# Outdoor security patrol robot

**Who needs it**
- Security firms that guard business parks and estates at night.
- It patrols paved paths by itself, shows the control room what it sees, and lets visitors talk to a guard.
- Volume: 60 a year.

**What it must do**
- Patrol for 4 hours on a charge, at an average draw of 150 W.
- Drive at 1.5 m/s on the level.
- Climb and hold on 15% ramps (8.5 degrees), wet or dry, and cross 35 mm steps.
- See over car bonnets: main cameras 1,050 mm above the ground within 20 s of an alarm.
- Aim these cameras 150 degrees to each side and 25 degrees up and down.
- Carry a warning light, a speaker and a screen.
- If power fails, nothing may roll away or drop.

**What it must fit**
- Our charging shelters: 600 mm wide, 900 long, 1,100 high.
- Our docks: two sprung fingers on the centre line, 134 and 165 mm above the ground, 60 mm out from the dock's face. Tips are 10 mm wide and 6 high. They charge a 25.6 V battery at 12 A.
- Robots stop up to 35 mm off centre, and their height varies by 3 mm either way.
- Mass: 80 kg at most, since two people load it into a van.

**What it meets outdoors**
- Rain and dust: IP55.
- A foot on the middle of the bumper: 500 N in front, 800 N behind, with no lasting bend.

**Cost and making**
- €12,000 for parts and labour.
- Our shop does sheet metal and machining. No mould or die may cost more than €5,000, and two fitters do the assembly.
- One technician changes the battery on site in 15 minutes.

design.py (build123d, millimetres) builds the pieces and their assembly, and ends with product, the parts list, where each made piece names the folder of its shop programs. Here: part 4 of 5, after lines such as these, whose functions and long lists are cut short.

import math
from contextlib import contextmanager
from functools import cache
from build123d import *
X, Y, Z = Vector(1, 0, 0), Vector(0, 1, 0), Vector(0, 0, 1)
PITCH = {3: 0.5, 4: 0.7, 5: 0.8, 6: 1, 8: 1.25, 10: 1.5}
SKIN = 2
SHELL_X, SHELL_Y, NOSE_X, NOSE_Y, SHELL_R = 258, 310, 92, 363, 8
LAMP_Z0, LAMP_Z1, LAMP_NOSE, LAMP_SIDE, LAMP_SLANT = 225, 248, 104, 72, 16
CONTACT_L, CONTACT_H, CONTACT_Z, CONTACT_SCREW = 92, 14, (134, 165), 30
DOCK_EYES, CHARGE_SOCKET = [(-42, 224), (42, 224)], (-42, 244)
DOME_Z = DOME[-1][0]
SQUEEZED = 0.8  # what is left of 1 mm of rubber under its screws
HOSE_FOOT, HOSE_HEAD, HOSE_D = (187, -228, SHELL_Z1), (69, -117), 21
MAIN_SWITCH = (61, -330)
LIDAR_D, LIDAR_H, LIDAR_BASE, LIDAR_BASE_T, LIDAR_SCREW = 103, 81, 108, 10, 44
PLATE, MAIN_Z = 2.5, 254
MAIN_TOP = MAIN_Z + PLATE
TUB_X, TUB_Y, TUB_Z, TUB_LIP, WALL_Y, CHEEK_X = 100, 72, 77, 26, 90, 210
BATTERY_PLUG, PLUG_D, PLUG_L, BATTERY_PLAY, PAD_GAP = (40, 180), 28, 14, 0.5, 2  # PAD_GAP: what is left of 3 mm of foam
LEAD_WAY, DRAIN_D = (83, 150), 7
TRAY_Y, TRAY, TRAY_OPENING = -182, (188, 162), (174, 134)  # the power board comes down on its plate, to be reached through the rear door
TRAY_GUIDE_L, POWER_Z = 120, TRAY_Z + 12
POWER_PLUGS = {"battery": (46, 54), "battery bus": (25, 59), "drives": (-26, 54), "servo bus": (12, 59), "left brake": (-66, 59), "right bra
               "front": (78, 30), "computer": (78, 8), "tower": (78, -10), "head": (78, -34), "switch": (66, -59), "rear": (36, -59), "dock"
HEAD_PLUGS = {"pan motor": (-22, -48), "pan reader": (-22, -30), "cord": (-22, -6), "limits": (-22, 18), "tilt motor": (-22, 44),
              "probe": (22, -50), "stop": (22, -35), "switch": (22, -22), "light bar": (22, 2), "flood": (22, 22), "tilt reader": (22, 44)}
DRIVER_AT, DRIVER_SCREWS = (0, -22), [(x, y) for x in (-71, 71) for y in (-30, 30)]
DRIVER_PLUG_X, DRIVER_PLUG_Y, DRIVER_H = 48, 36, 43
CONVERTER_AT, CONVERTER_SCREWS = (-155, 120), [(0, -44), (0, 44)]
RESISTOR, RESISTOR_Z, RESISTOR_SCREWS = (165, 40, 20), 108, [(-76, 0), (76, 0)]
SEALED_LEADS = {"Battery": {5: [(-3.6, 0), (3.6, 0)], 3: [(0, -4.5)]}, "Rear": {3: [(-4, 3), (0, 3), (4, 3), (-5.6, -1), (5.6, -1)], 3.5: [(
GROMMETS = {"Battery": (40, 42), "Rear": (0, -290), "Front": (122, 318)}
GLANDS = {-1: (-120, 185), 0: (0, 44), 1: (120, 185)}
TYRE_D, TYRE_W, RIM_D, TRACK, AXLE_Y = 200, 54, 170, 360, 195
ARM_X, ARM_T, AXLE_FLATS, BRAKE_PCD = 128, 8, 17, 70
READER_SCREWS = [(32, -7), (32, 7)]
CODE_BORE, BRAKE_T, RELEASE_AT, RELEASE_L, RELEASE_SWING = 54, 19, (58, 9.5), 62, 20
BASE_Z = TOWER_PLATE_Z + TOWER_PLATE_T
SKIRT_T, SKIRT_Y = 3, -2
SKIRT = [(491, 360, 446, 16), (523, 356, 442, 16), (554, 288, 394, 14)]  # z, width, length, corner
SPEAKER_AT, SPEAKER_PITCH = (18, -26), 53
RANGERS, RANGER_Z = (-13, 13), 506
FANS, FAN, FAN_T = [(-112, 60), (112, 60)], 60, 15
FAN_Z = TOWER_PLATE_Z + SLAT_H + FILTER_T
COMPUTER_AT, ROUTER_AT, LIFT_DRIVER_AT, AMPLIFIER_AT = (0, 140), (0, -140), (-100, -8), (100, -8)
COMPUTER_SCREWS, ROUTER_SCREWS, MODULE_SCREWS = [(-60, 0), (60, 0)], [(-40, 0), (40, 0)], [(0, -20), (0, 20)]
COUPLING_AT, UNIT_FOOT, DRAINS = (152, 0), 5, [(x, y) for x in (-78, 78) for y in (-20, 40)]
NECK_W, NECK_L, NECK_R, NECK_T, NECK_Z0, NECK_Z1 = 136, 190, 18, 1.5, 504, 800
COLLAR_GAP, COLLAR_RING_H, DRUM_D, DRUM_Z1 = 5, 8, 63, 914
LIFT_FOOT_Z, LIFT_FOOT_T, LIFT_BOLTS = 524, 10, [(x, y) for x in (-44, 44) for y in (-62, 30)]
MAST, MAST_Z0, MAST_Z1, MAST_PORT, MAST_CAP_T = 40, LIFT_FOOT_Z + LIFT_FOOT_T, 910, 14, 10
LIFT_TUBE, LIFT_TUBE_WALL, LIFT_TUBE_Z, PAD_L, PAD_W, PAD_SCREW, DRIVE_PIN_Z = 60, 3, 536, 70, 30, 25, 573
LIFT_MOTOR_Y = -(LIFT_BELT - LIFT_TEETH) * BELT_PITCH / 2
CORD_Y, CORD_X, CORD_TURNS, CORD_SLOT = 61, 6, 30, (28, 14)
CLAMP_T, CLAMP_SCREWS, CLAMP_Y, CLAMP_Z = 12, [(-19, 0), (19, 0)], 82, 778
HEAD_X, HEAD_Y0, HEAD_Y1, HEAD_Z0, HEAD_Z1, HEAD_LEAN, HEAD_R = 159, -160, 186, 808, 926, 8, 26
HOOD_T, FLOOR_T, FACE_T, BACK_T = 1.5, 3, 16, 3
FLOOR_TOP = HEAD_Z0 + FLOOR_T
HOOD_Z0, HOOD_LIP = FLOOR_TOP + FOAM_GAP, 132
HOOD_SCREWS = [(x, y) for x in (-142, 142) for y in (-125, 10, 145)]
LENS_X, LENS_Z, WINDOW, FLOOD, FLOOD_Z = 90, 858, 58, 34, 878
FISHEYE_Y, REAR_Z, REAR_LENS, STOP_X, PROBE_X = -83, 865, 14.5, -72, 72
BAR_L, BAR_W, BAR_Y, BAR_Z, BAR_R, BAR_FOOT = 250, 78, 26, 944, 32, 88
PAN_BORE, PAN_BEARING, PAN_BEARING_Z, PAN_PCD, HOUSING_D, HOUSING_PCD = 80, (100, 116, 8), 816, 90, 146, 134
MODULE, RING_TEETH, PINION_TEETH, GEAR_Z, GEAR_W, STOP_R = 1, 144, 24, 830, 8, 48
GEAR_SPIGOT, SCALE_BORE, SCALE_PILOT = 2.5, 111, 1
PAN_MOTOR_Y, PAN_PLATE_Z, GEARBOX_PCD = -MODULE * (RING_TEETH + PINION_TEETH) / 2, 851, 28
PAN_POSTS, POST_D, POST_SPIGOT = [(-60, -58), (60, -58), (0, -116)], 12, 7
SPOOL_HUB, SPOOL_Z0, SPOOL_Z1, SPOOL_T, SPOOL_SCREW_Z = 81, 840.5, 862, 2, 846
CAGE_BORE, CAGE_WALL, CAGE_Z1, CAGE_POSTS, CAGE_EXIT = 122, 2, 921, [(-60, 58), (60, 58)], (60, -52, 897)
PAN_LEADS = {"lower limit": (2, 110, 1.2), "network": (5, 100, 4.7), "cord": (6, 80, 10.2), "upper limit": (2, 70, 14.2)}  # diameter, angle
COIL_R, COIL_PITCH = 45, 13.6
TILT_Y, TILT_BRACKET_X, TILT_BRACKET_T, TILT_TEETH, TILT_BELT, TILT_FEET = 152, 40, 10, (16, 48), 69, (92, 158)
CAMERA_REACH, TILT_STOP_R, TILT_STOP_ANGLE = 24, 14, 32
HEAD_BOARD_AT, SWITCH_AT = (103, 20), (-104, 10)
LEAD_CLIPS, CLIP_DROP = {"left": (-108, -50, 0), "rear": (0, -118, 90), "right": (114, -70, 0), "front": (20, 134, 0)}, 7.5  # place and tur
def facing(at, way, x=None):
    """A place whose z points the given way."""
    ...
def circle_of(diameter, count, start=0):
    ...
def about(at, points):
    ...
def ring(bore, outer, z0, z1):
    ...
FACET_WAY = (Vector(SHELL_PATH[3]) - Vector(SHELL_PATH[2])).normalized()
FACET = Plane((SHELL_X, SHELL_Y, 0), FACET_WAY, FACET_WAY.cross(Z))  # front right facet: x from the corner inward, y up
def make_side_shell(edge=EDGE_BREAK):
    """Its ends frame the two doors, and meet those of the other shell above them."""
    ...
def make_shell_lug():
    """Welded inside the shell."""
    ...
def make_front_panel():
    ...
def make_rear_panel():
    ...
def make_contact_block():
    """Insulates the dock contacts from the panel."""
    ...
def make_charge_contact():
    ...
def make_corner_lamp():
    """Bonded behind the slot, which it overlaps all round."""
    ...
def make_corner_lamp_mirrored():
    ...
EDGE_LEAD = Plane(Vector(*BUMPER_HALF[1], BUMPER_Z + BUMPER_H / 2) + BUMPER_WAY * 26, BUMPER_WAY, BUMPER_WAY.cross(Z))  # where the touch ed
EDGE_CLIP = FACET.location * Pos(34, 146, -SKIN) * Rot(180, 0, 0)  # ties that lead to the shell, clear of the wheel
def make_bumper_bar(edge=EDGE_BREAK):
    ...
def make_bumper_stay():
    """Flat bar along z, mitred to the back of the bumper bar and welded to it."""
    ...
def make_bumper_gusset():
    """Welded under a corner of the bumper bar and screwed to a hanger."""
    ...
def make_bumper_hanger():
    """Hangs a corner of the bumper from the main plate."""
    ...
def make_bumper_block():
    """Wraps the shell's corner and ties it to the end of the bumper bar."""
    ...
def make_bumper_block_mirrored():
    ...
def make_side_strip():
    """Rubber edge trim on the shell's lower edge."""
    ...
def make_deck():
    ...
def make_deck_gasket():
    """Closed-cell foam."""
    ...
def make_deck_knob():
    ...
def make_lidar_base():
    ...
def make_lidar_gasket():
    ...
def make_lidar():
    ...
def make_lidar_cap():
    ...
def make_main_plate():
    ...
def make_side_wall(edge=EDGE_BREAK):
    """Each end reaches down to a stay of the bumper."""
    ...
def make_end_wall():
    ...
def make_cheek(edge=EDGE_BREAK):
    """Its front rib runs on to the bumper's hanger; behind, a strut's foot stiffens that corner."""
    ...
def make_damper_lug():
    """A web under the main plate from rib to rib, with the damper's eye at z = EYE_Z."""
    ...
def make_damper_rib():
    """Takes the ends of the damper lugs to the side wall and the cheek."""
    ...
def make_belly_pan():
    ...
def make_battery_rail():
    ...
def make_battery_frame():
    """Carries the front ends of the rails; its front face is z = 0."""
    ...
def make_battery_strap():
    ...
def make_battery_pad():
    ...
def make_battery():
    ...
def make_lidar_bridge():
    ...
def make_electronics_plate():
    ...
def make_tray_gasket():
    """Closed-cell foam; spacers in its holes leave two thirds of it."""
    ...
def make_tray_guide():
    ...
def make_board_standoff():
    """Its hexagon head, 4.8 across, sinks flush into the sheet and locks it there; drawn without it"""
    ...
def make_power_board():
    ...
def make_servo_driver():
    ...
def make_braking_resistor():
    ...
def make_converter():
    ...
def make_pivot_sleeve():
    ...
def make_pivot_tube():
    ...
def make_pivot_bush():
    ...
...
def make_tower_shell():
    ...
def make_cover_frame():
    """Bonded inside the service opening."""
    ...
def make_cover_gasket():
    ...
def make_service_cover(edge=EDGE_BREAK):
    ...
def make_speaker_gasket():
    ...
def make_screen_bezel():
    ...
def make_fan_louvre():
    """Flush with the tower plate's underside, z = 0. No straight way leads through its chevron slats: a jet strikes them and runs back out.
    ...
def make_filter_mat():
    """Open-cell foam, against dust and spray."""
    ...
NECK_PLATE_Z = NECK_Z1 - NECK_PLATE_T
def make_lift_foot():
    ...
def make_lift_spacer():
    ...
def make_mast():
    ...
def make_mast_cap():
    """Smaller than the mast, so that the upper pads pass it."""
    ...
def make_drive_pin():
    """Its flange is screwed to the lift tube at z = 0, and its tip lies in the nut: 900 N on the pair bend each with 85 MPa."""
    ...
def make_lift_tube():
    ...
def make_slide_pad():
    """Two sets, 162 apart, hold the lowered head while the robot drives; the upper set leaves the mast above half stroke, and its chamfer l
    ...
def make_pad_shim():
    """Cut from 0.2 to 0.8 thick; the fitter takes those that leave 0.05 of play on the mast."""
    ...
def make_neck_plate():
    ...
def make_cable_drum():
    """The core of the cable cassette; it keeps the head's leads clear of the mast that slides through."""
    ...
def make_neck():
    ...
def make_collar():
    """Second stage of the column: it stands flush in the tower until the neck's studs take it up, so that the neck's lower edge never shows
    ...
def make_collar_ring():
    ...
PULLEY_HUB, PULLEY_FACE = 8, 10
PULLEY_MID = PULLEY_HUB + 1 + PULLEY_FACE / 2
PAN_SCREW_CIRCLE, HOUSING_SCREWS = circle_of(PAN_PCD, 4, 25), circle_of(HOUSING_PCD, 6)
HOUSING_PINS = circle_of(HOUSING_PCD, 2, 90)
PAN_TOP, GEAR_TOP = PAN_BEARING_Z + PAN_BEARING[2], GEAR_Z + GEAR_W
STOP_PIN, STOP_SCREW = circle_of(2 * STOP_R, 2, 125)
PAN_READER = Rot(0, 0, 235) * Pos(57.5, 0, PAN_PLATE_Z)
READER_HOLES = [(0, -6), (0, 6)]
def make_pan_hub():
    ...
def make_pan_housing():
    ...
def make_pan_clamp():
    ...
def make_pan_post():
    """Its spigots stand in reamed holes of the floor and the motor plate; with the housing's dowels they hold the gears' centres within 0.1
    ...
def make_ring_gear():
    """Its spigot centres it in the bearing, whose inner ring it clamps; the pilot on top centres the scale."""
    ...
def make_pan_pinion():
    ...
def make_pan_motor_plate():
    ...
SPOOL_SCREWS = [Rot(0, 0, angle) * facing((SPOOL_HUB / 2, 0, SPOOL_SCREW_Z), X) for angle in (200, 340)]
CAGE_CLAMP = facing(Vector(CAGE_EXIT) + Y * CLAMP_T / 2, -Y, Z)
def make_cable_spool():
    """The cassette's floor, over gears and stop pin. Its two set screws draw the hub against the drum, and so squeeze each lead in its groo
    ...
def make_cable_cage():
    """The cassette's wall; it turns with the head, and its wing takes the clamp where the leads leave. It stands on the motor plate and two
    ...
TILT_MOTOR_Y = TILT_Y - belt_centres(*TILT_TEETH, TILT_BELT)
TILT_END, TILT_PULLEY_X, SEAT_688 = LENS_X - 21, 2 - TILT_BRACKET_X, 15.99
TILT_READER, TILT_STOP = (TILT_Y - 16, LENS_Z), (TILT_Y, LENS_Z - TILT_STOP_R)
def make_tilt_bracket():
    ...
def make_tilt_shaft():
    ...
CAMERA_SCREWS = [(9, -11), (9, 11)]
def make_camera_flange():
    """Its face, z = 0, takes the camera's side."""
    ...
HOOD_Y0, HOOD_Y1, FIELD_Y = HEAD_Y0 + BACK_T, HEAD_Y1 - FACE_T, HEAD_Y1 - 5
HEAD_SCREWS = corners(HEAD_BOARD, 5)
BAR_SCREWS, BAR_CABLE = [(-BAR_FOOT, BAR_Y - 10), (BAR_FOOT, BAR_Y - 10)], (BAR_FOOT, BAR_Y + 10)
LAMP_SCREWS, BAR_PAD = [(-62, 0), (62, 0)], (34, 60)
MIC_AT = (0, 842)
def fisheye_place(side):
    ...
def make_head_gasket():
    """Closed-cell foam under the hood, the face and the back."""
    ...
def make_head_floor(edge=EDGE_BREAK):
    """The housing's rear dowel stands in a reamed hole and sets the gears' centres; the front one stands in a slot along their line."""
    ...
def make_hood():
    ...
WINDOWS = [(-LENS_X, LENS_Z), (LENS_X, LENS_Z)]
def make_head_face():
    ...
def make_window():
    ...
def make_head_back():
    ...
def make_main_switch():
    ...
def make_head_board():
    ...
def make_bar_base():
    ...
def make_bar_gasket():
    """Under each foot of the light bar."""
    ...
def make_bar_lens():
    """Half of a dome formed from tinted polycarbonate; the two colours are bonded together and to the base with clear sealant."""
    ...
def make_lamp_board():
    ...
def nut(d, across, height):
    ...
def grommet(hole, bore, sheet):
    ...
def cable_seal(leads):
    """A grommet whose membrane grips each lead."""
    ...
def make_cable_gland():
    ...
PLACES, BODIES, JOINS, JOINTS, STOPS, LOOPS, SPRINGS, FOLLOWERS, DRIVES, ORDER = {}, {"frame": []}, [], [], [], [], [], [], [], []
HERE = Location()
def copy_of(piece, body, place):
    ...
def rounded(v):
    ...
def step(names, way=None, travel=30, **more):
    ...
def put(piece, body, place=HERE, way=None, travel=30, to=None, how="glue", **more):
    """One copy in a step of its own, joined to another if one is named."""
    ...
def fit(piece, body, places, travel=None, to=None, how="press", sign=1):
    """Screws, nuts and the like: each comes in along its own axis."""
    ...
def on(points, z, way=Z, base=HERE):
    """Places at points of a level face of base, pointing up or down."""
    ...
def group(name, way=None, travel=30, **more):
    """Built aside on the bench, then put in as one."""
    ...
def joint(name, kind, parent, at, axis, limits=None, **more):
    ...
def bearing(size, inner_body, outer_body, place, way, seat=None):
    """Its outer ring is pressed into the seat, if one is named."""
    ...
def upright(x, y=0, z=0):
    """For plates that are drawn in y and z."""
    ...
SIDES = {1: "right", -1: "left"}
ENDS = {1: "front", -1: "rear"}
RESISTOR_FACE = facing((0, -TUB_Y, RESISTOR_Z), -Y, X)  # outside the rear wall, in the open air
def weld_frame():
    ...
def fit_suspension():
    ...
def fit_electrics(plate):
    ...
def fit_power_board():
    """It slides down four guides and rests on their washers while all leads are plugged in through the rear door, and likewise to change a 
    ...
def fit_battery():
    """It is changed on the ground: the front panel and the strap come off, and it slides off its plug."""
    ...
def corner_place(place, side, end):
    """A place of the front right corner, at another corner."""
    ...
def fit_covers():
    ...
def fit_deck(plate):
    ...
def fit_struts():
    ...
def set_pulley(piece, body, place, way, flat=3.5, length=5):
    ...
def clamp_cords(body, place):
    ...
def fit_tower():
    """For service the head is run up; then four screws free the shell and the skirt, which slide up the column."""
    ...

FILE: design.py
def build_tilt():
    along = lambda x, way, y=TILT_Y: facing((x, y, LENS_Z), X * way, Z)  # set screws point up
    shaft = put("Tilt shaft", "tilt", along(0, 1))
    set_pulley("Tilt pulley", "tilt", along(TILT_PULLEY_X, 1), -X, 4.5, 8)
    put("Tilt scale", "tilt", along(TILT_BRACKET_X - 7, 1), X, 45, shaft)
    for side in SIDES:
        with group(f"{SIDES[side]} tilt bracket", X * side, 40):
            place = upright(side * (TILT_BRACKET_X + TILT_BRACKET_T / 2) - TILT_BRACKET_T / 2)
            bracket = put("Tilt bracket", "pan", place)
            bearing("F688", "tilt", "pan", along(side * TILT_BRACKET_X, -side), -X * side, bracket)
            fit("Tilt stop pin", "pan", [facing((side * (TILT_BRACKET_X + 0.5), *TILT_STOP), X * side)], to=bracket)
            if side > 0:
                put("Angle reader", "pan", place * Pos(TILT_READER), -X)
                fit("Button screw M3x16", "pan", on(about(TILT_READER, READER_HOLES), TILT_BRACKET_T, Z, place))
            else:
                motor = along(-TILT_BRACKET_X - TILT_BRACKET_T, 1, TILT_MOTOR_Y)
                step([copy_of("Stepper", "pan", motor), copy_of("Tilt motor shaft", "tilt motor", motor)], -X, 40)
                fit("Sunk screw M3x16", "pan", on(circle_of(GEARBOX_PCD, 4, 45), TILT_BRACKET_T, Z, motor))
                set_pulley("Tilt motor pulley", "tilt motor", along(TILT_PULLEY_X, 1, TILT_MOTOR_Y), X)
    put("Tilt belt", "pan", facing((TILT_PULLEY_X + PULLEY_MID, TILT_MOTOR_Y, LENS_Z), X, Y), in_place="wound")  # endless, on fixed centres: it goes over the shaft before the left bracket
    for side in SIDES:
        flange = along(side * TILT_END, -side)
        with group(f"{SIDES[side]} camera", X * side, 30):
            put("Camera", "tilt", Pos(side * LENS_X, TILT_Y, LENS_Z))
            put("Camera flange", "tilt", flange, -X * side)
            fit("Button screw M3x8", "tilt", on(CAMERA_SCREWS, 3, Z, flange))
        fit("Set screw M4x5", "tilt", [flange * facing((8.5, 0, 10), X)], 10)


def build_hood():
    hood = put("Hood", "pan")
    fit("Clinch nut M4", "pan", on(HOOD_SCREWS, HOOD_Z0 + HOOD_T), to=hood)
    fit("Small grommet", "pan", on([BAR_CABLE], HEAD_Z1 - HOOD_T), to=hood, how="snap")
    fit("Lead clip", "pan", [Pos(x, y, HEAD_Z1 - HOOD_T) * Rot(180, 0, turn) for x, y, turn in LEAD_CLIPS.values()], to=hood, how="glue")
    fit("Fisheye", "pan", [fisheye_place(side) for side in SIDES], 36)
    fit("Panel nut M30", "pan", [fisheye_place(side) * Pos(0, 0, -HOOD_T) * Rot(180, 0, 0) for side in SIDES], 32)
    for x, _ in BAR_SCREWS:
        put("Bar gasket", "pan", Pos(x, 0), Z, 10, hood)
    with group("light bar", Z, 20):
        base, posts = put("Bar base", "pan"), about((0, BAR_Y), LAMP_SCREWS)
        fit("Insert M4x8", "pan", on(BAR_SCREWS, HEAD_Z1 + SQUEEZED, -Z), to=base)
        fit("Insert M3x6", "pan", on(posts, BAR_Z + 5), to=base)
        put("Lamp board", "pan", Pos(0, BAR_Y, BAR_Z + 5), Z)
        fit("Button screw M3x6", "pan", on(posts, BAR_Z + 6.6))
        lenses = [put(piece, "pan", Pos(0, BAR_Y, BAR_Z) * Rot(0, 0, turn), Z, 50, base) for piece, turn in (("Blue lens", 0), ("Red lens", 180))]
        JOINS.append([*lenses, "glue"])
    fit("Button screw M4x8", "pan", on(BAR_SCREWS, HEAD_Z1 - HOOD_T, -Z))
    ahead = lambda x, z, y: facing((x, y, z), Y, X)
    with group("face", Y, 20):
        face = put("Head face", "pan")
        fit("Window", "pan", [ahead(x, z, FIELD_Y - 1) for x, z in WINDOWS], to=face, how="glue")
        fit("Flood lamp", "pan", [ahead(0, FLOOD_Z, FIELD_Y - 1)], to=face, how="glue")
        fit("Microphone", "pan", [facing((MIC_AT[0], FIELD_Y - 2.5, MIC_AT[1]), -Y)], to=face, how="glue")
    outside = facing((0, HEAD_Y0, REAR_Z), -Y, X)
    with group("back", -Y, 40):
        back = put("Head back", "pan")
        put("Rear camera", "pan", outside * Pos(0, 0, 11), Y, 30, back)
        for piece, x in (("Stop button", STOP_X), ("Climate probe", PROBE_X)):
            fit(piece, "pan", on([(x, 0)], 0, Z, outside), 30)
            fit("Panel nut M12", "pan", on([(x, 0)], -BACK_T, -Z, outside), 28)
    JOINS.extend([[face, hood, "glue"], [back, hood, "glue"]])


def fit_head():
    with group("head floor", Z, 130):
        floor, posts = put("Head floor", "pan"), about(HEAD_BOARD_AT, HEAD_SCREWS)
        fit("Standoff M3x12", "pan", on(posts, HEAD_Z0), to=floor)
        put("Head gasket", "pan", HERE, Z, 10, floor)
        fit("Hood spacer", "pan", on(HOOD_SCREWS, FLOOR_TOP))
        with group("pan housing", Z):
            fit("Housing pin", "pan", on(HOUSING_PINS, HEAD_Z0), to=put("Pan housing", "pan"), sign=-1)
        bearing("K10008", "lift", "pan", Pos(0, 0, PAN_BEARING_Z), Z)
        put("Pan clamp", "pan", HERE, Z)
        fit("Button screw M4x20", "pan", on(HOUSING_SCREWS, HEAD_Z0, -Z))
        hub = put("Pan hub", "lift", HERE, -Z)
        put("Neck seal", "lift", Pos(0, 0, NECK_Z1), -Z, 14, hub, "press")
        fit("Pan post", "pan", on(PAN_POSTS + CAGE_POSTS, FLOOR_TOP))
        fit("Flanged screw M4x10", "pan", on(PAN_POSTS + CAGE_POSTS, HEAD_Z0, -Z))
        put("Network switch", "pan", Pos(*SWITCH_AT, FLOOR_TOP), Z)
        with group("tilt unit", Z, 30):
            build_tilt()
        feet = [(side * (TILT_BRACKET_X + TILT_BRACKET_T / 2), y) for side in SIDES for y in TILT_FEET]
        fit("Button screw M4x10", "pan", on(about(SWITCH_AT, MODULE_SCREWS) + feet, HEAD_Z0, -Z))
        put("Head board", "pan", Pos(*HEAD_BOARD_AT, HEAD_Z0 + 12), Z, 10)
        fit("Button screw M3x6", "pan", on(posts, HEAD_Z0 + 13.6))
    with group("ring gear", Z, 110):
        gear = put("Ring gear", "lift")
        fit("Stop pin", "lift", on([STOP_PIN], PAN_TOP + 0.5), 30, gear)
        put("Pan scale", "lift", HERE, Z, 20, gear)
    fit("Cap screw M4x45", "lift", on(PAN_SCREW_CIRCLE, GEAR_TOP + SCALE_PILOT))
    with group("pan drive", Z, 90):
        put("Pan motor plate", "pan")
        motor, pinion = facing((0, PAN_MOTOR_Y, PAN_PLATE_Z + 3), -Z, X), Pos(0, PAN_MOTOR_Y, GEAR_Z)
        turn = Rot(0, 0, 180 / PINION_TEETH)  # a gap of the pinion meets a tooth of the ring gear
        step([copy_of("Stepper", "pan", motor), copy_of("Pan motor shaft", "pinion", Pos(0, PAN_MOTOR_Y, PAN_PLATE_Z + 3) * turn * Rot(180, 0, 0))], Z, 30)
        fit("Button screw M3x8", "pan", on(circle_of(GEARBOX_PCD, 4, 45), 3, Z, motor))
        put("Pan pinion", "pinion", pinion * turn, -Z, 20)
        fit("Set screw M4x5", "pinion", [pinion * turn * facing((8.5, 0, GEAR_W + 4), X)], 8)
        put("Angle reader", "pan", PAN_READER, -Z)
        fit("Button screw M3x8", "pan", on(READER_HOLES, 3, Z, PAN_READER))
        fit("Cap screw M5x8", "pan", on([STOP_SCREW], PAN_PLATE_Z, -Z))  # its head meets the stop pin 171 degrees to each side
        fit("Nut M5", "pan", on([STOP_SCREW], PAN_PLATE_Z + 3))
    fit("Flanged screw M4x10", "pan", on(PAN_POSTS, PAN_PLATE_Z + 3))
    with group("cable spool", Z, 90):
        fit("Insert M4x8", "lift", SPOOL_SCREWS, to=put("Cable spool", "lift"))
    fit("Set screw M4x8", "lift", [place * Pos(0, 0, 8 - (SPOOL_HUB - DRUM_D) / 2) for place in SPOOL_SCREWS])
    with group("cable cage", Z, 90):
        fit("Insert M3x6", "pan", on(CLAMP_SCREWS, 0, Z, CAGE_CLAMP), to=put("Cable cage", "pan"))
    fit("Flanged screw M4x10", "pan", on(CAGE_POSTS, PAN_PLATE_Z + 3))
    clamp_cords("pan", CAGE_CLAMP)
    with group("hood", path=[[0, 0, 2], [0, 9, 0], [0, 0, 130]]):  # its face is hooked over the lenses
        build_hood()
    fit("Button screw M4x8", "pan", on(HOOD_SCREWS, HEAD_Z0, -Z))
    joint("pan", "hinge", "lift", (0, 0, PAN_BEARING_Z + 4), Z, [-170, 170])
    joint("pinion", "hinge", "pan", (0, PAN_MOTOR_Y, GEAR_Z), Z)
    joint("tilt", "hinge", "pan", (0, TILT_Y, LENS_Z), X, [-30, 30])
    joint("tilt motor", "hinge", "pan", (-TILT_BRACKET_X, TILT_MOTOR_Y, LENS_Z), X)


def copies(piece, shape):
    return [place * shape for place in PLACES[piece]]


# ---- Cables

RED, BLACK, GREY, BLUE = "red rubber", "black rubber", "grey rubber", "blue rubber"


def cable(d, finish, *route):
    """Through the points of its route; a name among them is the body that carries the points after it."""
    body, stations = "frame", []
    for item in route:
        if isinstance(item, str):
            body = item
        else:
            stations.append((body, Vector(item)))
    points = [p for _, p in stations]
    chords = [(b - a).normalized() for a, b in zip(points, points[1:])]
    ways = [(a + b).normalized() for a, b in zip(chords[:1] + chords, chords + chords[-1:])]
    return {"d": d, "finish": finish, "through": [[body, [round(c, 1) for c in p], [round(c, 2) for c in way]] for (body, p), way in zip(stations, ways)]}


def handed_points(side, *points):
    return [(side * x, y, z) for x, y, z in points]


def arch_from(at, toward, r, up=Z):
    """Up out of a plug and round a quarter circle to the level."""
    way = Vector(toward).normalized()
    return [Vector(at) + way * r * (1 - math.cos(a)) + up * r * math.sin(a) for a in (0, math.pi / 6, math.pi / 3, math.pi / 2)]


def u_turn(a, b, way):
    """A service loop's end: along the way to a, round a half circle, and back from b."""
    a, b = Vector(a), Vector(b)
    middle, r = (a + b) / 2, (b - a).length / 2
    return [a - way * r / 2, *[middle + (a - middle) * math.cos(t := k * math.pi / 4) + way * r * math.sin(t) for k in range(5)], b - way * r / 2]


def power_plug(name, toward, r, dx=0, dy=0, height=10):
    x, y = POWER_PLUGS[name]
    pad = Vector(x + dx, TRAY_Y + y + dy, POWER_Z + 1.6)
    return [pad, *arch_from(pad + Z * height, toward, r)]


def head_plug(name, toward, r, dy=0):
    x, y = HEAD_PLUGS[name]
    pad = Vector(HEAD_BOARD_AT[0] + x, HEAD_BOARD_AT[1] + y + dy, HEAD_Z0 + 13.6)
    return [pad, *arch_from(pad + Z * 8, toward, r)]


def hairpin(x, middle, y, z):
    """Forward at x, round a half circle about (middle, y), and back: slack that lets the power board come down its guides with its plugs in."""
    r = x - middle
    turn = [(middle + r * math.cos(a := k * math.pi / 4), y + abs(r) * math.sin(a), z) for k in range(5)]
    return [(x, y - 18, z), *turn, (middle - r, y - 18, z)]


def bow(side, x, z):
    """The same slack in a lead that runs forward: it swings wide round the lidar's bridge."""
    return handed_points(side, (x - 62, -84, z), (x - 16, -64, z), (x, -24, z), (x, 76, z), (x - 16, 112, z))


def through_hose(side, by):
    """From under the deck up to the tower plate, so far beside the hose's middle."""
    across, inward, foot = (X + Y).normalized(), (Y - X).normalized(), Vector(*HOSE_FOOT[:2], MAIN_TOP)
    below = [foot + inward * run + Z * rise for run, rise in ((32, 5), (15, 3.5), (4, 6), (0, 14), (0, 22))]
    inside = [hose_line().position_at(1 - k / 16) for k in range(17)]
    return handed_points(side, *[tuple(p + across * by) for p in (*below, *inside, Vector(*HOSE_HEAD, BASE_Z + 3))])


def to_tower(side, plug, lane):
    """From the power board up a hose, as the first, second or third lead in it."""
    x, y = 106 + 6 * lane, TRAY_Y + POWER_PLUGS[plug][1]
    slack = [(x - 1, y + 15, 287), *hairpin(x, 136, -122, 284)[1:], (163 - 6 * lane, -178 - 3 * lane, 270)]
    return [*power_plug(plug, (side, 0.5, 0), 15), *handed_points(side, *slack), *through_hose(side, (5.3, 0.6, -4.6)[lane])]


def down_grommet(end, dx, dy):
    x, y = GROMMETS[ENDS[end].title()]
    return [(x + dx, y + dy - end * back, z) for back, z in ((24, MAIN_TOP + 16), (8, MAIN_TOP + 13), (0, MAIN_TOP), (0, MAIN_Z - 14))]


def down_gland(side, dx, dy, r):
    """Over a gland and down through it; the middle one is entered from the front, the others from the rear."""
    (x, y), = about(GLANDS[side], [(dx, dy)])
    return [*arch_from((x, y, MAIN_TOP + 24), -Y if side else Y, r)[::-1], (x, y, MAIN_Z - 8)]


DRIVER_PLUG = Vector(0, DRIVER_AT[1] + DRIVER_PLUG_Y, MAIN_Z - DRIVER_H)


def to_driver(dx, dy):
    """From the middle gland down and up again into the servo driver's plugs."""
    x, y, z = DRIVER_PLUG + X * dx
    r = (GLANDS[0][1] + dy - y) / 2
    turn = [(x, y + r + r * math.cos(a := k * math.pi / 4), z - 4 - r * math.sin(a)) for k in range(5)]
    return [(dx - 18, 100, 296), *down_gland(0, dx, dy, 15), *turn, (x, y, z)]


def to_touch_edge(end):
    """Along the shell's facet, down through its clip, and round into the corner block."""
    inward, tie = -EDGE_LEAD.z_dir, (EDGE_CLIP * Pos(0, 0, CLIP_DROP)).position
    mouth = EDGE_LEAD.origin + inward * 45
    way = [EDGE_LEAD.origin, *u_turn(mouth, mouth + Z * 25, inward)[:5], *arch_from(tie, inward, 24, -Z)[1::-1], *arch_from(tie + Z * 8, FACET_WAY, 40)]
    return [(end * p.X, end * p.Y, p.Z) for p in way[::-1]]


def wire_chassis():
    cables, (x, y), z = [], GROMMETS["Battery"], BATTERY_PLUG[1]
    for dx, colour in ((-3.6, RED), (3.6, BLACK)):
        down = [*arch_from((x + dx, y, 272), Y, 15)[::-1], (x + dx, y, MAIN_Z), (x + dx, y - 4, z + 16), (x + dx, y, z + 5), (x + dx, TUB_Y - 18, z)]
        cables.append(cable(5, colour, *power_plug("battery", Y, 15, dx, height=16), *bow(1, 140 + dx, 286 - dx), (84, 122 + dx, 287), (50 + dx, 98, 287), *down))
        cables.append(cable(4.5, colour, *power_plug("drives", Y, 15, dx, height=16), *bow(-1, 116 - dx, 296 + dx), (-56, 122 - dx, 296), *to_driver(dx / 1.5, 1.6)))
    down = [*arch_from((x, y - 4.5, 275), Y, 19)[::-1], (x, y - 4.5, MAIN_Z), (x, y - 9, z + 16), (x, y - 4, z), (x, TUB_Y - 18, z - 6)]
    cables.append(cable(3, GREY, *power_plug("battery bus", Y, 21), (44, -88, 294), *bow(1, 130, 294), (80, 112, 294), (48, 92, 294), *down))
    for k in (-1, 1):
        (x, z), (_, plug, low), out = LEAD_WAY, DRIVER_PLUG, RESISTOR_FACE * Pos(RESISTOR[0] / 2 - 15, 10, 12 + 2 * k)
        y = out.position.Y
        cables.append(cable(3, BLACK, out.position, (x - 8, y, 121), (x - 2 + 2 * k, y, z - 18), (x + 2 * k, -TUB_Y - 9, z - 4), (x + 2 * k, -TUB_Y, z), (x - 8 + 2 * k, -45, z + 6), (34 + 2 * k, plug - 12, low - 32), (20 + 2 * k, plug, low - 10), (20 + 2 * k, plug, low)))
    cables.append(cable(4, GREY, *power_plug("servo bus", Y, 12), (0, -88, 283), *bow(-1, 104, 286), (-50, 114, 288), *to_driver(0, -2.9)))
    (x, y), z = GLANDS[-1], MAIN_Z - 28
    cables.append(cable(6, BLACK, *power_plug("converter", Y, 18), (-90, -102, 296), *bow(-1, 204, 290), *down_gland(-1, -1.8, 0, 18), (x - 4, y - 5, z + 7), (x - 10, y - 16, z + 2), (x - 16, CONVERTER_AT[1] + 32, z + 4)))
    cables.append(cable(3, BLACK, *power_plug("switch", Y, 9), *hairpin(POWER_PLUGS["switch"][0], 56, -176, 290), (48, -238, 287), (54, -262, 274), (60, -290, 268), (MAIN_SWITCH[0], MAIN_SWITCH[1] + 9.5, 267)))
    for end in ENDS:
        for side in (-1, 0, 1):
            if end > 0:
                start = [*power_plug("front", (1, 2, 0), 9, dy=3.5 * side), (98, -112, 292 + 4 * side), *bow(1, 224, 276 + 4 * side)[:-1], (226 + 4 * side, 190, 268), (150 + 4 * side, 226, 270), (126 + 4 * side, 262, 272)]
            else:
                x = POWER_PLUGS["rear"][0] - 3.5 * side
                start = [*power_plug("rear", Y, 9, dx=-3.5 * side), *hairpin(x, 18, -174, 282), (4 * side, -244, 280)]
            start += down_grommet(end, 4 * side, -end * 3)
            if side:
                lamp = corner_place(FACET.location * Pos(76, (LAMP_Z0 + LAMP_Z1) / 2, -SKIN - 9.3), side, end).position
                if end < 0:
                    way = handed_points(side, (8, -287, 231), (18, -286, 229), (44, -292, 243), (76, -324, 245), (90, -342, 243), (108, -344, 240), (150, -320, 234))
                else:  # the left lamp's lead crosses above the battery's way
                    way = [(136, 312, 226), (160, 306, 228)] if side > 0 else [(118, 326, 231), (112, 340, 238), (96, 347, 246), (76, 348, 246), (-76, 348, 246), (-96, 347, 246), (-150, 320, 238)]
                cables.append(cable(3, BLACK, *start, *way, lamp))
            else:
                way = [(132, 318, 212)] if end > 0 else [(-4, -285, 228), (-18, -282, 224), (-48, -289, 238), (-78, -322, 240), (-90, -341, 236), (-108, -344, 226)]
                cables.append(cable(3, BLACK, *start, *way, *to_touch_edge(end)))
    return cables


def wire_rear_panel():
    """Each lead hangs in a loop, 270 or more from the grommet, so that the panel can be laid beside its door with all of them on."""
    cables, (_, y) = [], GROMMETS["Rear"]
    for side, z, colour in zip(SIDES, CONTACT_Z, (RED, BLACK)):
        x, (dock, _), (socket, _) = -side * CONTACT_SCREW, POWER_PLUGS["dock"], POWER_PLUGS["socket"]
        slack = [*power_plug("dock", Y, 11, 3.6 * side, height=14), *hairpin(dock + 3.6 * side, dock - 15, -172, 288), (-44 - 3.6 * side, -222, 291), (-10 - 3.6 * side, -250, 284)]
        loop = [*u_turn((-2 * side, y - 1, 135), (-28 * side, y, 135), -Z), *u_turn((-28 * side, y, 198), (-54 * side, y, 198), Z), (-53 * side, y - 5, z + 9), (-42 * side, y - 24, z), (x, 22 - NOSE_Y, z)]
        cables.append(cable(3.5, colour, *slack, *down_grommet(-1, -2 * side, -1), *loop, (x, 12 - NOSE_Y, z)))
        (x, z), = about(CHARGE_SOCKET, [(-2 * side, 0)])
        slack = [*power_plug("socket", Y, 18, 2.5 * side, height=14), *hairpin(socket + 2.5 * side, socket - 13, -176, 297), (-68 - 2.5 * side, -228, 297), (-16 - 5 * side, -254, 279)]
        loop = u_turn((-5.6 * side, y - 1, 150), (x + 24, y - 32, 150), -Z)
        cables.append(cable(3, colour, *slack, *down_grommet(-1, -5.6 * side, -1), *loop, (x + 16, y - 32, z - 26), (x + 6, y - 39, z - 6), (x, 14 - NOSE_Y, z)))
    for x, z in DOCK_EYES:
        slack = [*power_plug("rear", Y, 9, dx=-x / 6), *hairpin(POWER_PLUGS["rear"][0] - x / 6, 18, -174, 282), (x / 6, -244, 280)]
        loop = u_turn((x / 20, y - 4.5, 125), (1.15 * x, y - 40, 125), -Z)
        cables.append(cable(2.5, GREY, *slack, *down_grommet(-1, x / 20, -4.5), *loop, *arch_from((x, y - 40, z - 14), -Y, 14), (x, 14 - NOSE_Y, z)))
    return cables


def hub_lead(x, y):
    """In the hub's own frame: up the axle, out of its window, and on to the windings or the encoder."""
    bend, r = AXLE_SLOT_Z - 8.4, 10.6 - x
    turn = [(10.6 - r * math.cos(a := k * math.pi / 6), y, bend + r * math.sin(a)) for k in range(4)]
    if (x, y) == AXLE_LEADS[-1]:
        inside = [(READER_SCREWS[0][0] - 6, y, AXLE_SLOT_Z + 2)]
    else:
        side = math.copysign(1, y)
        inside = [tuple(Vector(out, 0, z).rotate(Axis.Z, side * angle)) for out, angle, z in ((21, 17, AXLE_SLOT_Z + 1.5 - x), (32, 36 + 3 * x, AXLE_SLOT_Z - 1), (41, 40 + 3 * x, 33.3), (53, 40 + 3 * x, 33.3))]
    return [(x, y, AXLE_END - 2), (x, y, AXLE_END + 10), (x, y, bend - 10), *turn, (15, y, bend + r), *inside]


def wire_wheels():
    cables, y, z = [], AXLE_Y, TYRE_D / 2
    for side, name in SIDES.items():
        arm, hub = f"front {name} arm", Plane((side * ARM_X, y, z), Y, X * side)
        for (dy, dz), colour in zip(AXLE_LEADS, (BLACK, RED, BLUE, GREY)):
            (x, way), (_, plug, low), up = LEAD_WAY, DRIVER_PLUG, side * dz
            driver = handed_points(side, (DRIVER_PLUG_X + 3 * dy, plug + up, low), (DRIVER_PLUG_X + 3 * dy + 2, plug + up, low - 18), (x + dy - 10, plug + 14, way + 12 + up), (x + dy, TUB_Y - 18, way + up), (x + dy, TUB_Y + 12, way + up))
            loop = handed_points(side, (x + dy, 130, way - 6 + up), (x + dy - 2, y - 26, z + 6 + up), (x + dy + 1, y + dy - 4, z + up))
            cables.append(cable(AXLE_LEAD_D, colour, *driver, *loop[:1], arm, *loop[1:], *[hub.from_local_coords(p) for p in hub_lead(dy, dz)]))
        x = GLANDS[1][0] - 3.2
        deck = [*bow(side, 186, 274), *down_gland(side, -3.2 * side, 0, 12), *handed_points(side, (x - 2, y - 8, 222), (x - 4, y + 14, 200))]
        cables.append(cable(4, RED, *power_plug(f"{name} brake", Y, 12), *deck, arm, *handed_points(side, (122, y + 16, 180), (ARM_X + 6, y + 2, 166), (ARM_X + 6, y, z + 52))))
        x, _, out = RELEASE_SWITCH_AT  # its lead enters the brake's case, and goes on in the brake's four-core cable
        round_case = [(x, 2.7, out), (x - 1, 14, out - 2), (54, 38, 8), (34, 58, 6), (16, 66, 6), (7, 60, 6), (5, 51.8, 6)]
        cables.append(cable(2.5, GREY, arm, *[hub.from_local_coords((ahead, side * up, out)) for ahead, up, out in round_case]))
    return cables


def up_neck(x):
    """Through the clamp on the lift tube and the neck plate into the pan hub."""
    y = LIFT_TUBE / 2 + CLAMP_T / 2
    return [(x, y, CLAMP_Z - 14), (x, y, CLAMP_Z - 7), (x, y, CLAMP_Z + 8), (x, y + 0.5, NECK_PLATE_Z), (x, math.sqrt(y**2 - x**2) + 0.4, NECK_Z1 + 6)]


def coiled(side):
    """A spring cord between the two clamps: 30 turns of 6 mm close to 180, and the lift draws them from 195 to 495."""
    x, low, rise = side * CORD_X, MAST_Z0 + 8, 195 / (4 * CORD_TURNS)
    coil = [(3 * x + 12 * side * math.sin(k * math.pi / 2), CORD_Y - 12 * math.cos(k * math.pi / 2), low + k * rise) for k in range(4 * CORD_TURNS + 1)]
    foot = [(x, y, BASE_Z + CLAMP_T / 2) for y in (CLAMP_Y + 13, CLAMP_Y + 7, CLAMP_Y - 6, CLAMP_Y - 10)] + [(x, CORD_Y - 2, BASE_Z + 14), (x + side, CORD_Y - 9, LIFT_FOOT_Z + 6)]
    return [*foot, *coil[:1], "lift", *coil[1:], (4 * x, LIFT_TUBE / 2 + 12, low + 203), *up_neck(x)]


def in_cassette(lead, bore):
    """Up the spool's grip, round the drum, and out through that bore of the cage's clamp. The four leads are taped into one band of 2.4 turns;
    panning closes it to a radius of 37.5 and opens it to 56, between the drum's 31.5 and the cage's 61."""
    (d, start, level), (x, y, z) = PAN_LEADS[lead], CAGE_EXIT
    at = lambda r, angle, height: Vector(r, 0, height).rotate(Axis.Z, angle)
    grip, rise, beside = (DRUM_D + d) / 2, SPOOL_Z1 + level - PAN_PLATE_Z, bore / 11 * (d < 5)
    bend = [at(grip, start + math.degrees(rise * (1 - math.cos(t)) / grip), PAN_PLATE_Z + rise * math.sin(t)) for t in (0, math.pi / 6, math.pi / 3, math.pi / 2)]
    radii = [COIL_R - 7, COIL_R - 3, *[COIL_R] * 25, COIL_R + 2, -y - 1]
    turns = [at(r + beside, 150 + 30 * k, SPOOL_Z1 + level + COIL_PITCH * k / 12) for k, r in enumerate(radii)]
    return [at(grip, start, GEAR_TOP), *bend, *turns[:14], "pan", *turns[14:], *[(x + along, y, z + bore) for along in (-14, -6, 6)]]

def wire_tower():
    """The leads of screen (295 long), rangers (240) and speaker (360) lie in loops, so that the cover slides 200 up the column with them plugged in."""
    (_, y), top, coupling = COMPUTER_AT, BASE_Z + UNIT_FOOT + 112, lambda dy: (COUPLING_AT[0], COUPLING_AT[1] + dy, BASE_Z + UNIT_FOOT + 8)
    front, rear = tower_face(1), tower_face(-1)
    cables = [
        cable(5, RED, *to_tower(1, "computer", 0), (76, -110, 516), (92, -92, 532), (108, -55, 537), (112, -20, 538), (104, 60, 540), (98, y - 20, 540), (80, y, 540)),
        cable(4, RED, *to_tower(1, "tower", 1), (72, -114, 512), (86, -98, 522), (97, -70, 518), (99, AMPLIFIER_AT[1] - 28, 516)),
        cable(6, BLACK, *to_tower(1, "head", 2), (68, -121, 520), (90, -122, 534), (132, -114, 522), (150, -84, 511), coupling(-48), coupling(-28)),
        cable(6, BLACK, coupling(28), coupling(70), (140, 95, 509), (104, 97, 510), (70, 107, 510), (26, 111, 504), (10, 105, 502), *coiled(1), *in_cassette("cord", CORD_X), (72, -52, 903), (87, -44, 901), (93, -26, 895), (87, -4, 880), *head_plug("cord", -Y, 50)[2::-1]),
        cable(5, RED, *to_tower(-1, "lift", 0), (-76, -110, 514), (-92, -93, 524), (-103, -66, 518), (-104, LIFT_DRIVER_AT[1] - 28, 516)),
        cable(4, GREY, *to_tower(-1, "tower bus", 1), (-72, -114, 516), (-86, -98, 533), (-101, -60, 537), (-104, -20, 536), (-104, 60, 536), (-98, y - 20, 536), (-80, y, 536)),
        cable(5, BLUE, (0, 0, DOME_Z + LIDAR_BASE_T), (0, 0, 340), (-4, -16, 322), (-36, -70, 322), (-70, -140, 310), (-116, -184, 295), (-142, -198, 272), *through_hose(-1, -4.6), (-67, -118, 522), (-77, -102, 545), (-86, -66, 553), (-88, -20, 554), (-90, 60, 556), (-94, y - 20, 556), (-80, y, 556)),
        cable(3, GREY, (-80, y + 8, 512), (-92, y - 4, 514), (-79, 92, 520), (-79, 50, 518), (-79, 34, 517), (-84, LIFT_DRIVER_AT[1] + 28, 516)),
        cable(4, BLACK, *arch_from((-114, LIFT_DRIVER_AT[1] + 20, 522), Y, 12), (-108, 62, 529), (-84, 96, 526), (-50, 110, 508), (-31, 100, 503), (-30, 76, 506), (-30, 62, 526), (-42, 50, 565), (-48, -10, 600), (-38, -52, 635), (-17, LIFT_MOTOR_Y, 646)),
        cable(4, RED, (88, AMPLIFIER_AT[1] - 28, 516), (91, -60, 512), (99, -105, 512), (92, -131, 518), (72, ROUTER_AT[1], 524), (50, ROUTER_AT[1], 524)),
        cable(5, BLUE, (50, ROUTER_AT[1], 545), (76, ROUTER_AT[1] + 12, 550), (84, -80, 565), (84, 60, 570), (96, y - 20, 570), (80, y, 570)),
        cable(5, BLUE, (-40, y - 23, 526), (-30, 110, 512), (-12, 106, 503), *coiled(-1), *in_cassette("network", -CORD_X), (70, -51.5, 891), (81, -43, 890), (81, -24, 888), (69, 22, 886), (42, 60, 886), (0, 72, 884), (-48, 64, 868), (-84, 68, 850), (-101, 60, 833), (SWITCH_AT[0], SWITCH_AT[1] + 28, FLOOR_TOP + 14)),
        cable(4, BLACK, *arch_from((-50, y - 10, top), X, 14), *u_turn((60, y - 10, top + 14), (60, y - 10, top + 52), X), (-16, y - 10, top + 52), (-28, y - 2, top + 51), front.from_local_coords((30, 14, -18)), front.from_local_coords((30, 14, -7))),
        cable(3, GREY, (80, y + 8, 512), (92, y - 4, 514), (79, 92, 520), (79, 50, 518), (79, 34, 517), (84, AMPLIFIER_AT[1] + 28, 516)),
        cable(3, BLACK, (96, -28, 522), (96, -28, 545), *arch_from((96, -28, 570), Y, 16), *u_turn((96, 26, 586), (96, 26, 618), Y), (94, -84, 618), (80, -116, 618), rear.from_local_coords((SPEAKER_AT[0] + 40, SPEAKER_AT[1], -32)), rear.from_local_coords((SPEAKER_AT[0] + 22, SPEAKER_AT[1], -28))),
    ]
    cables += [cable(2.5, BLACK, (math.copysign(80, x), y - 10, 504), (0.9 * x, y - 20, 510), (0.9 * x, fan + FAN / 2, FAN_Z + 12)) for x, fan in FANS]
    for side in SIDES:
        x, nose, z = RANGERS[1], SKIRT_Y + SKIRT[0][2] / 2 - 18.5, RANGER_Z + 18
        loop = u_turn((side * 104, y + 32, z), (side * 104, y + 28, RANGER_Z + 1), X * side)
        cables.append(cable(2.5, GREY, *handed_points(side, (15, y + 23, z), (17.5, y + 29.5, z), (24, y + 32, z)), *loop, *handed_points(side, (x + 10, y + 28, RANGER_Z), (x + 2.5, y + 32, RANGER_Z), (x, nose, RANGER_Z))))
    for side, start in ((1, [(0, 39, DRIVE_PIN_Z), (0, 44, 590), (2, 36, 640)]), (-1, [(-4, -37, DRIVE_PIN_Z), (-22, -37, 588), (-40, -20, 640), (-40, 25, 720), (-22, 36, 752)])):
        lead, z = "upper limit" if side > 0 else "lower limit", CAGE_EXIT[2] + 2 * CORD_X * side
        down = [(74, -52, z), (92, -44, z - 1), (99, -22, z - 6), (96, 10, 866 + 4 * side)]
        cables.append(cable(2, GREY, "lift", *start, *up_neck(2 * CORD_X * side), *in_cassette(lead, 2 * CORD_X * side), *down, *head_plug("limits", (0.5, -1, 0), 20, 2 * side)[-2::-1]))
    return cables


def wire_head():
    (x, y), z = SWITCH_AT, FLOOR_TOP + 14
    reader = (PAN_READER * Pos(3.5, 0, -5)).position
    routes = [
        (4, BLACK, *head_plug("pan motor", -Y, 20)[:-1], (76, -62, 862), (56, -80, 888), (32, PAN_MOTOR_Y, 900), (18, PAN_MOTOR_Y, 902)),
        (4, BLACK, *head_plug("tilt motor", (-1, 0.2, 0), 32), (20, 73, 862), (-40, 74, 866), (-70, 76, 888), (-90, 89, 894), (-98, TILT_MOTOR_Y, LENS_Z + 18)),
        (2.5, GREY, *head_plug("pan reader", (1, -1, 0), 9), (90, -40, 838), (72, -90, 836), (14, -130, 836), (-30, -110, 842), reader + Vector(-10, -18, 0), reader),
        (2.5, GREY, *head_plug("tilt reader", (-1, 1, 0), 9), (80, 88, 862), (58, 112, 886), (40, 128, 888), (TILT_BRACKET_X - 5, TILT_READER[0], LENS_Z + 9.5)),
        (3, RED, *head_plug("switch", (-1, -1, 0), 9), (100, -44, 836), (78, -94, 824), (0, -134, 820), (-66, -96, 822), (-78, -50, 826), (x + 15, y - 38, z - 3), (x + 15, y - 28, z - 3)),
        (4, BLUE, (x - 12, y + 28, z), (x - 20, 62, z + 2), (-130, 102, 836), (-126, 138, 846), "tilt", (-LENS_X - 21, TILT_Y, LENS_Z)),
        (4, BLUE, (x + 12, y + 28, z), (x + 16, 50, z + 7), (-80, 52, 856), (-70, 52, 884), (-48, 72, 896), (0, 90, 896), (70, 100, 886), (LENS_X, 108, LENS_Z + 4), "tilt", (LENS_X, TILT_Y + CAMERA_REACH - 48, LENS_Z)),
    ]
    return [cable(d, colour, "pan", *route) for d, colour, *route in routes]


def through_clip(name, way, aside=0, up=0):
    x, y, _ = LEAD_CLIPS[name]
    return [Vector(x, y, HEAD_Z1 - HOOD_T - CLIP_DROP + up) + Z.cross(way) * aside + way * along for along in (-10, -4, 4, 10)]


def wire_hood():
    """Each unit of the hood is tied under the roof and has a loop from there to its plug: the hood rises 160 with all of them in, and a hand reaches under it."""
    (x, y), z = SWITCH_AT, FLOOR_TOP + 14
    fisheye = lambda side: [(fisheye_place(side) * Pos(0, 0, -behind)).position for behind in (42, 30)]
    loop = lambda x, y, low, way: u_turn((x, y, low), (x, y, 912), way)
    from_switch = lambda x: [*u_turn((x, y - 35, z), (x, y - 35, z + 26), -Y), *loop(x, 40, z + 26, Y)]
    routes = [
        (3, RED, *head_plug("stop", (0.2, 1, 0), 22), *loop(130, 74, 852, Y), *through_clip("right", -Y, -2), (100, -102, 917), (66, -116, 917), *through_clip("rear", -X, 2), (-50, -116, 904), (-68, -114, 880), (STOP_X, -122, REAR_Z + 2), (STOP_X, HEAD_Y0 + 26, REAR_Z)),
        (3, GREY, *head_plug("probe", (0.35, 1, 0), 26), *loop(134, 70, 856, Y), *through_clip("right", -Y, 2), (106, -102, 906), (82, -112, 878), (PROBE_X + 1, -124, REAR_Z + 1), (PROBE_X, HEAD_Y0 + 24, REAR_Z)),
        (4, BLACK, *head_plug("light bar", (-0.3, -1, 0), 24), *u_turn((115, -62, 856), (112, -62, 900), -Y), *arch_from((*BAR_CABLE, 914), (0.5, -1, 0), 14, -Z)[::-1], (*BAR_CABLE, HEAD_Z1), (*BAR_CABLE, BAR_Z + 5)),
        (2.5, BLACK, *head_plug("flood", (-0.1, -1, 0), 30), *loop(122, -30, 861, -Y), (114, 50, 914), (80, 92, 916), (30, 109, 918), *through_clip("front", Y, 2), (10, 157, 902), (2, 158, 886), (0, 163, FLOOD_Z + 1), (0, FIELD_Y - 9, FLOOD_Z)),
        (4, BLUE, *from_switch(x - 12), *through_clip("left", -Y, -2.2, -1.4), (-104, -84, 908), (-92, -98, 884), (-96, -90, 860), *fisheye(-1)),
        (4, BLUE, *from_switch(x - 4), *through_clip("left", -Y, 0, 2.4), (-98, -86, 916), (-60, -106, 904), (-20, -114, 884), (-2, -130, REAR_Z + 2), (0, HEAD_Y0 + 15, REAR_Z)),
        (4, BLUE, *from_switch(x + 4), *through_clip("left", -Y, 2.2, -1.4), (-90, -84, 917), (-46, -110, 917), *through_clip("rear", X, 2), (56, -108, 910), (84, -96, 884), (94, -88, 860), *fisheye(1)),
    ]
    for k, colour in ((-1, RED), (1, BLACK)):
        up_face = [(MIC_AT[0] + k, FIELD_Y - 7, MIC_AT[1]), (4 + k, 167, 846), (16 + k, 166, 866), (22 + k, 164, 904), *through_clip("front", -Y, 2 + k), (36 + k, 111, 912), (92 + k, 90, 908)]
        routes.append((1.5, colour, *up_face, *u_turn((104 + k, 50, 906), (104 + k, 50, 874), -Y), (102 + k, 110, LENS_Z + 10), "tilt", (LENS_X + 12 + k, TILT_Y + CAMERA_REACH - 48, LENS_Z + 6)))
    return [cable(d, colour, "pan", *route) for d, colour, *route in routes]


def made(folder, material, finish, **more):
    return {"folder": folder, "material": material, "finish": finish, **more}


def bought(name, material, finish, grams, **more):
    return {"bought": name, "material": material, "finish": finish, "grams": grams, **more}


def thread(is_male, d, start, end, pitch=None):
    return {"male": is_male, "d": d, "pitch": pitch or PITCH[d], "from": rounded(start), "to": rounded(end)}


def male(d, z0, z1, pitch=None):
    return [thread(True, d, (0, 0, z0), (0, 0, z1), pitch)]


def female(d, points, z0, z1, pitch=None):
    return [thread(False, d, (x, y, z0), (x, y, z1), pitch) for x, y in points]


def side_threads(d, face, depth, points):
    return [thread(False, d, (side * face, y, z), (side * (face - depth), y, z)) for side in SIDES for z, y in points]


def set_thread(r0, r1):
    return [thread(False, 4, (r0, 0, PULLEY_HUB / 2), (r1, 0, PULLEY_HUB / 2))]


STEEL, STAINLESS, SHEET, ALLOY, PROFILE, ACETAL = "mild steel S235", "stainless steel 304", "aluminium 5052-H32", "aluminium 6061-T6", "aluminium 6063-T6", "acetal (POM)"
WHITE, TEAL, FRAME_PAINT = "#f4f3ee paint", "#3fb0d8 paint", "#26282b paint"
DAMPER = "oil damper for a coil spring, 110 between 8 mm eyes, 15.5 stroke, with bump rubber"
CASTOR = "sealed outdoor castor 125 mm, swivelling, 155 high, 100 kg"
HUB_MOTOR = "frameless outer-rotor servo motor 152 x 28, 24 V 250 W, 12.5 N m, Hall sensors"
BRAKE = "spring-applied brake 12 N m, 24 V 14 W, 104 x 19, enclosed, IP65, with latching hand release and its sealed monitoring switch, 30 V 1 A"
ENCODER = "optical kit encoder, 1024 lines, 70 mm disc, 5 V"
LIDAR = "16-line lidar 103 x 81, 12 V 10 W, Ethernet"
LEAD_SCREW = "lead screw Tr12 x 3 with bronze nut, ends machined"
LIFT_MOTOR = "planetary gear motor 42 mm, 24 V, 420 rpm, 0.8 N m, Hall encoder"
STEPPER = "NEMA 14 stepper motor with 5:1 planetary gearbox, 1 A, 0.5 N m"
LIP_STRIP = "wiper lip strip, EPDM 60 Shore A, slip-coated, foot 3 x 1.5, lip 4.7 x 0.6"

if __name__ == "__main__":
    MAIN_PLATE = weld_frame()
    fit_electrics(MAIN_PLATE)
    fit_deck(MAIN_PLATE)
    fit_struts()
    WHEELS = fit_suspension()
    fit_tower()
    fit_head()
    fit_power_board()
    fit_battery()
    fit_covers()

    assembly = Compound(children=[
        *copies("Main plate", make_main_plate()),  # Main plate
        *copies("Side wall", make_side_wall()),  # Side wall
        *copies("End wall", make_end_wall()),  # End wall
        *copies("Damper lug", make_damper_lug()),  # Damper lug
        *copies("Damper rib", make_damper_rib()),  # Damper rib
        *copies("Cheek", make_cheek()),  # Cheek
        *copies("Shell lug", make_shell_lug()),  # Shell lug
        *copies("Lidar bridge", make_lidar_bridge()),  # Lidar bridge
        *copies("Deck gasket", make_deck_gasket()),  # Deck gasket
        *copies("Deck", make_deck()),  # Deck
        *copies("Lidar base", make_lidar_base()),  # Lidar base
        *copies("Lidar gasket", make_lidar_gasket()),  # Lidar gasket
        *copies("Pillar", make_pillar()),  # Pillar
        *copies("Foot seal", make_foot_seal()),  # Foot seal
        *copies("Strut foot", make_strut_foot()),  # Strut foot
        *copies("Strut post", make_strut_post()),  # Strut post
        *copies("Strut leg", make_strut_leg()),  # Strut leg
        *copies("Strut head", make_strut_head()),  # Strut head
        *copies("Strut trim", make_strut_trim()),  # Strut trim
        *copies("Strut inlay", make_strut_inlay()),  # Strut inlay
        *copies("Strut cap", make_strut_cap()),  # Strut cap
        *copies("Spring", make_spring()),  # Spring
        *copies("Spring collar", make_spring_collar()),  # Spring collar
        *copies("Castor arm", make_castor_arm()),  # Castor arm
        *copies("Damper lever", make_damper_lever()),  # Damper lever
        *copies("Pivot tube", make_pivot_tube()),  # Pivot tube
        *copies("Pivot sleeve", make_pivot_sleeve()),  # Pivot sleeve
        *copies("Drive arm", make_drive_arm()),  # Drive arm
        *copies("Axle", make_axle()),  # Axle
        *copies("Stator carrier", make_stator_carrier()),  # Stator carrier
        *copies("Hub cover", make_hub_cover()),  # Hub cover
        *copies("Hub shell", make_hub_shell()),  # Hub shell
        *copies("Electronics plate", make_electronics_plate()),  # Electronics plate
        *copies("Tray gasket", make_tray_gasket()),  # Tray gasket
        *copies("Power board", make_power_board()),  # Power board
        *copies("Belly pan", make_belly_pan()),  # Belly pan
        *copies("Battery rail", make_battery_rail()),  # Battery rail
        *copies("Battery frame", make_battery_frame()),  # Battery frame
        *copies("Battery strap", make_battery_strap()),  # Battery strap
        *copies("Battery pad", make_battery_pad()),  # Battery pad
        *copies("Side shell", make_side_shell()),  # Side shell
        *copies("Corner lamp", make_corner_lamp()),  # Corner lamp
        *copies("Corner lamp mirrored", make_corner_lamp_mirrored()),  # Corner lamp mirrored
        *copies("Side strip", make_side_strip()),  # Side strip
        *copies("Front panel", make_front_panel()),  # Front panel
        *copies("Rear panel", make_rear_panel()),  # Rear panel
        *copies("Contact block", make_contact_block()),  # Contact block
        *copies("Charge contact", make_charge_contact()),  # Charge contact
        *copies("Bumper bar", make_bumper_bar()),  # Bumper bar
        *copies("Bumper stay", make_bumper_stay()),  # Bumper stay
        *copies("Bumper gusset", make_bumper_gusset()),  # Bumper gusset
        *copies("Bumper hanger", make_bumper_hanger()),  # Bumper hanger
        *copies("Bumper block", make_bumper_block()),  # Bumper block
        *copies("Bumper block mirrored", make_bumper_block_mirrored()),  # Bumper block mirrored
        *copies("Tower plate", make_tower_plate()),  # Tower plate
        *copies("Lift spacer", make_lift_spacer()),  # Lift spacer
        *copies("Lift foot", make_lift_foot()),  # Lift foot
        *copies("Mast", make_mast()),  # Mast
        *copies("Lift tube", make_lift_tube()),  # Lift tube
        *copies("Neck plate", make_neck_plate()),  # Neck plate
        *copies("Cable drum", make_cable_drum()),  # Cable drum
        *copies("Slide pad", make_slide_pad()),  # Slide pad
        *copies("Pad shim", make_pad_shim()),  # Pad shim
        *copies("Drive pin", make_drive_pin()),  # Drive pin
        *copies("Mast cap", make_mast_cap()),  # Mast cap
        *copies("Belt hatch", make_belt_hatch()),  # Belt hatch
        *copies("Fan louvre", make_fan_louvre()),  # Fan louvre
        *copies("Filter mat", make_filter_mat()),  # Filter mat
        *copies("Skirt", make_skirt()),  # Skirt
        *copies("Tower shell", make_tower_shell()),  # Tower shell
        *copies("Cover frame", make_cover_frame()),  # Cover frame
        *copies("Tower foot", make_tower_foot()),  # Tower foot
        *copies("Foot gasket", make_foot_gasket()),  # Foot gasket
        *copies("Screen bezel", make_screen_bezel()),  # Screen bezel
        *copies("Cover gasket", make_cover_gasket()),  # Cover gasket
        *copies("Speaker gasket", make_speaker_gasket()),  # Speaker gasket
        *copies("Service cover", make_service_cover()),  # Service cover
        *copies("Neck", make_neck()),  # Neck
        *copies("Collar", make_collar()),  # Collar
        *copies("Collar ring", make_collar_ring()),  # Collar ring
        *copies("Head floor", make_head_floor()),  # Head floor
        *copies("Head gasket", make_head_gasket()),  # Head gasket
        *copies("Pan housing", make_pan_housing()),  # Pan housing
        *copies("Pan clamp", make_pan_clamp()),  # Pan clamp
        *copies("Pan hub", make_pan_hub()),  # Pan hub
        *copies("Pan post", make_pan_post()),  # Pan post
        *copies("Tilt shaft", make_tilt_shaft()),  # Tilt shaft
        *copies("Tilt bracket", make_tilt_bracket()),  # Tilt bracket
        *copies("Camera flange", make_camera_flange()),  # Camera flange
        *copies("Head board", make_head_board()),  # Head board
        *copies("Ring gear", make_ring_gear()),  # Ring gear
        *copies("Pan motor plate", make_pan_motor_plate()),  # Pan motor plate
        *copies("Pan pinion", make_pan_pinion()),  # Pan pinion
        *copies("Cable spool", make_cable_spool()),  # Cable spool
        *copies("Cable cage", make_cable_cage()),  # Cable cage
        *copies("Hood", make_hood()),  # Hood
        *copies("Bar gasket", make_bar_gasket()),  # Bar gasket
        *copies("Bar base", make_bar_base()),  # Bar base
        *copies("Lamp board", make_lamp_board()),  # Lamp board
        *copies("Blue lens", make_bar_lens()),  # Blue lens
        *copies("Red lens", make_bar_lens()),  # Red lens
        *copies("Head face", make_head_face()),  # Head face
        *copies("Window", make_window()),  # Window
        *copies("Head back", make_head_back()),  # Head back
        *copies("Battery cable seal", cable_seal(SEALED_LEADS["Battery"])),  # Battery cable seal
        *copies("Rear cable seal", cable_seal(SEALED_LEADS["Rear"])),  # Rear cable seal
        *copies("Front cable seal", cable_seal(SEALED_LEADS["Front"])),  # Front cable seal
        *copies("Cable gland", make_cable_gland()),  # Cable gland
        *copies("Panel nut M16", nut(16, 19, 2.8)),  # Panel nut M16
        *copies("Servo driver", make_servo_driver()),  # Servo driver
        *copies("Braking resistor", make_braking_resistor()),  # Braking resistor
        *copies("Converter", make_converter()),  # Converter
        *copies("Grommet", grommet(20, 15, PLATE)),  # Grommet
        *copies("Deck post", nut(6, 10, 40)),  # Deck post
        *copies("Hose gland", make_hose_gland()),  # Hose gland
        *copies("Panel nut M25", nut(25, 30, 4)),  # Panel nut M25
        *copies("Main switch", make_main_switch()),  # Main switch
        *copies("Panel nut M19", nut(19, 22, 3)),  # Panel nut M19
        *copies("Knob washer", ring(6, 18, 0, 1)),  # Knob washer
        *copies("Deck knob", make_deck_knob()),  # Deck knob
        *copies("Lidar", make_lidar()),  # Lidar
        *copies("Lidar cap", make_lidar_cap()),  # Lidar cap
        *copies("Lidar washer", ring(5, 10, 0, 1)),  # Lidar washer
        *copies("Damper body", make_damper_body()),  # Damper body
        *copies("Damper rod", make_damper_rod()),  # Damper rod
        *copies("Damper screw", make_damper_screw()),  # Damper screw
        *copies("Pivot bush", make_pivot_bush()),  # Pivot bush
        *copies("Castor plate", make_castor_plate()),  # Castor plate
        *copies("Castor fork", make_castor_fork()),  # Castor fork
        *copies("Castor wheel", make_castor_wheel()),  # Castor wheel
        *copies("Brake", make_brake()),  # Brake
        *copies("Brake disc", make_brake_disc()),  # Brake disc
        *copies("Brake lever", make_brake_lever()),  # Brake lever
        *copies("Release switch", make_release_switch()),  # Release switch
        *copies("Brake seal", v_ring(BRAKE_SEAL_D, 5, BRAKE_SEAL_Z - BRAKE_T)),  # Brake seal
        *copies("Key", make_key()),  # Key
        *copies("Stator", make_stator()),  # Stator
        *copies("Winding", make_winding()),  # Winding
        *copies("Encoder reader", make_encoder_reader()),  # Encoder reader
        *copies("Shaft seal", make_shaft_seal()),  # Shaft seal
        *copies("Code disc", make_code_disc()),  # Code disc
        *copies("Magnet ring", make_magnet_ring()),  # Magnet ring
        *copies("Tyre", make_tyre()),  # Tyre
        *copies("Axle potting", make_axle_potting()),  # Axle potting
        *copies("Board standoff", make_board_standoff()),  # Board standoff
        *copies("Tray spacer", ring(4.3, 8, 0, PAD_GAP)),  # Tray spacer
        *copies("Tray guide", make_tray_guide()),  # Tray guide
        *copies("Large washer M4", ring(4.3, 12, 0, 1)),  # Large washer M4
        *copies("Battery", make_battery()),  # Battery
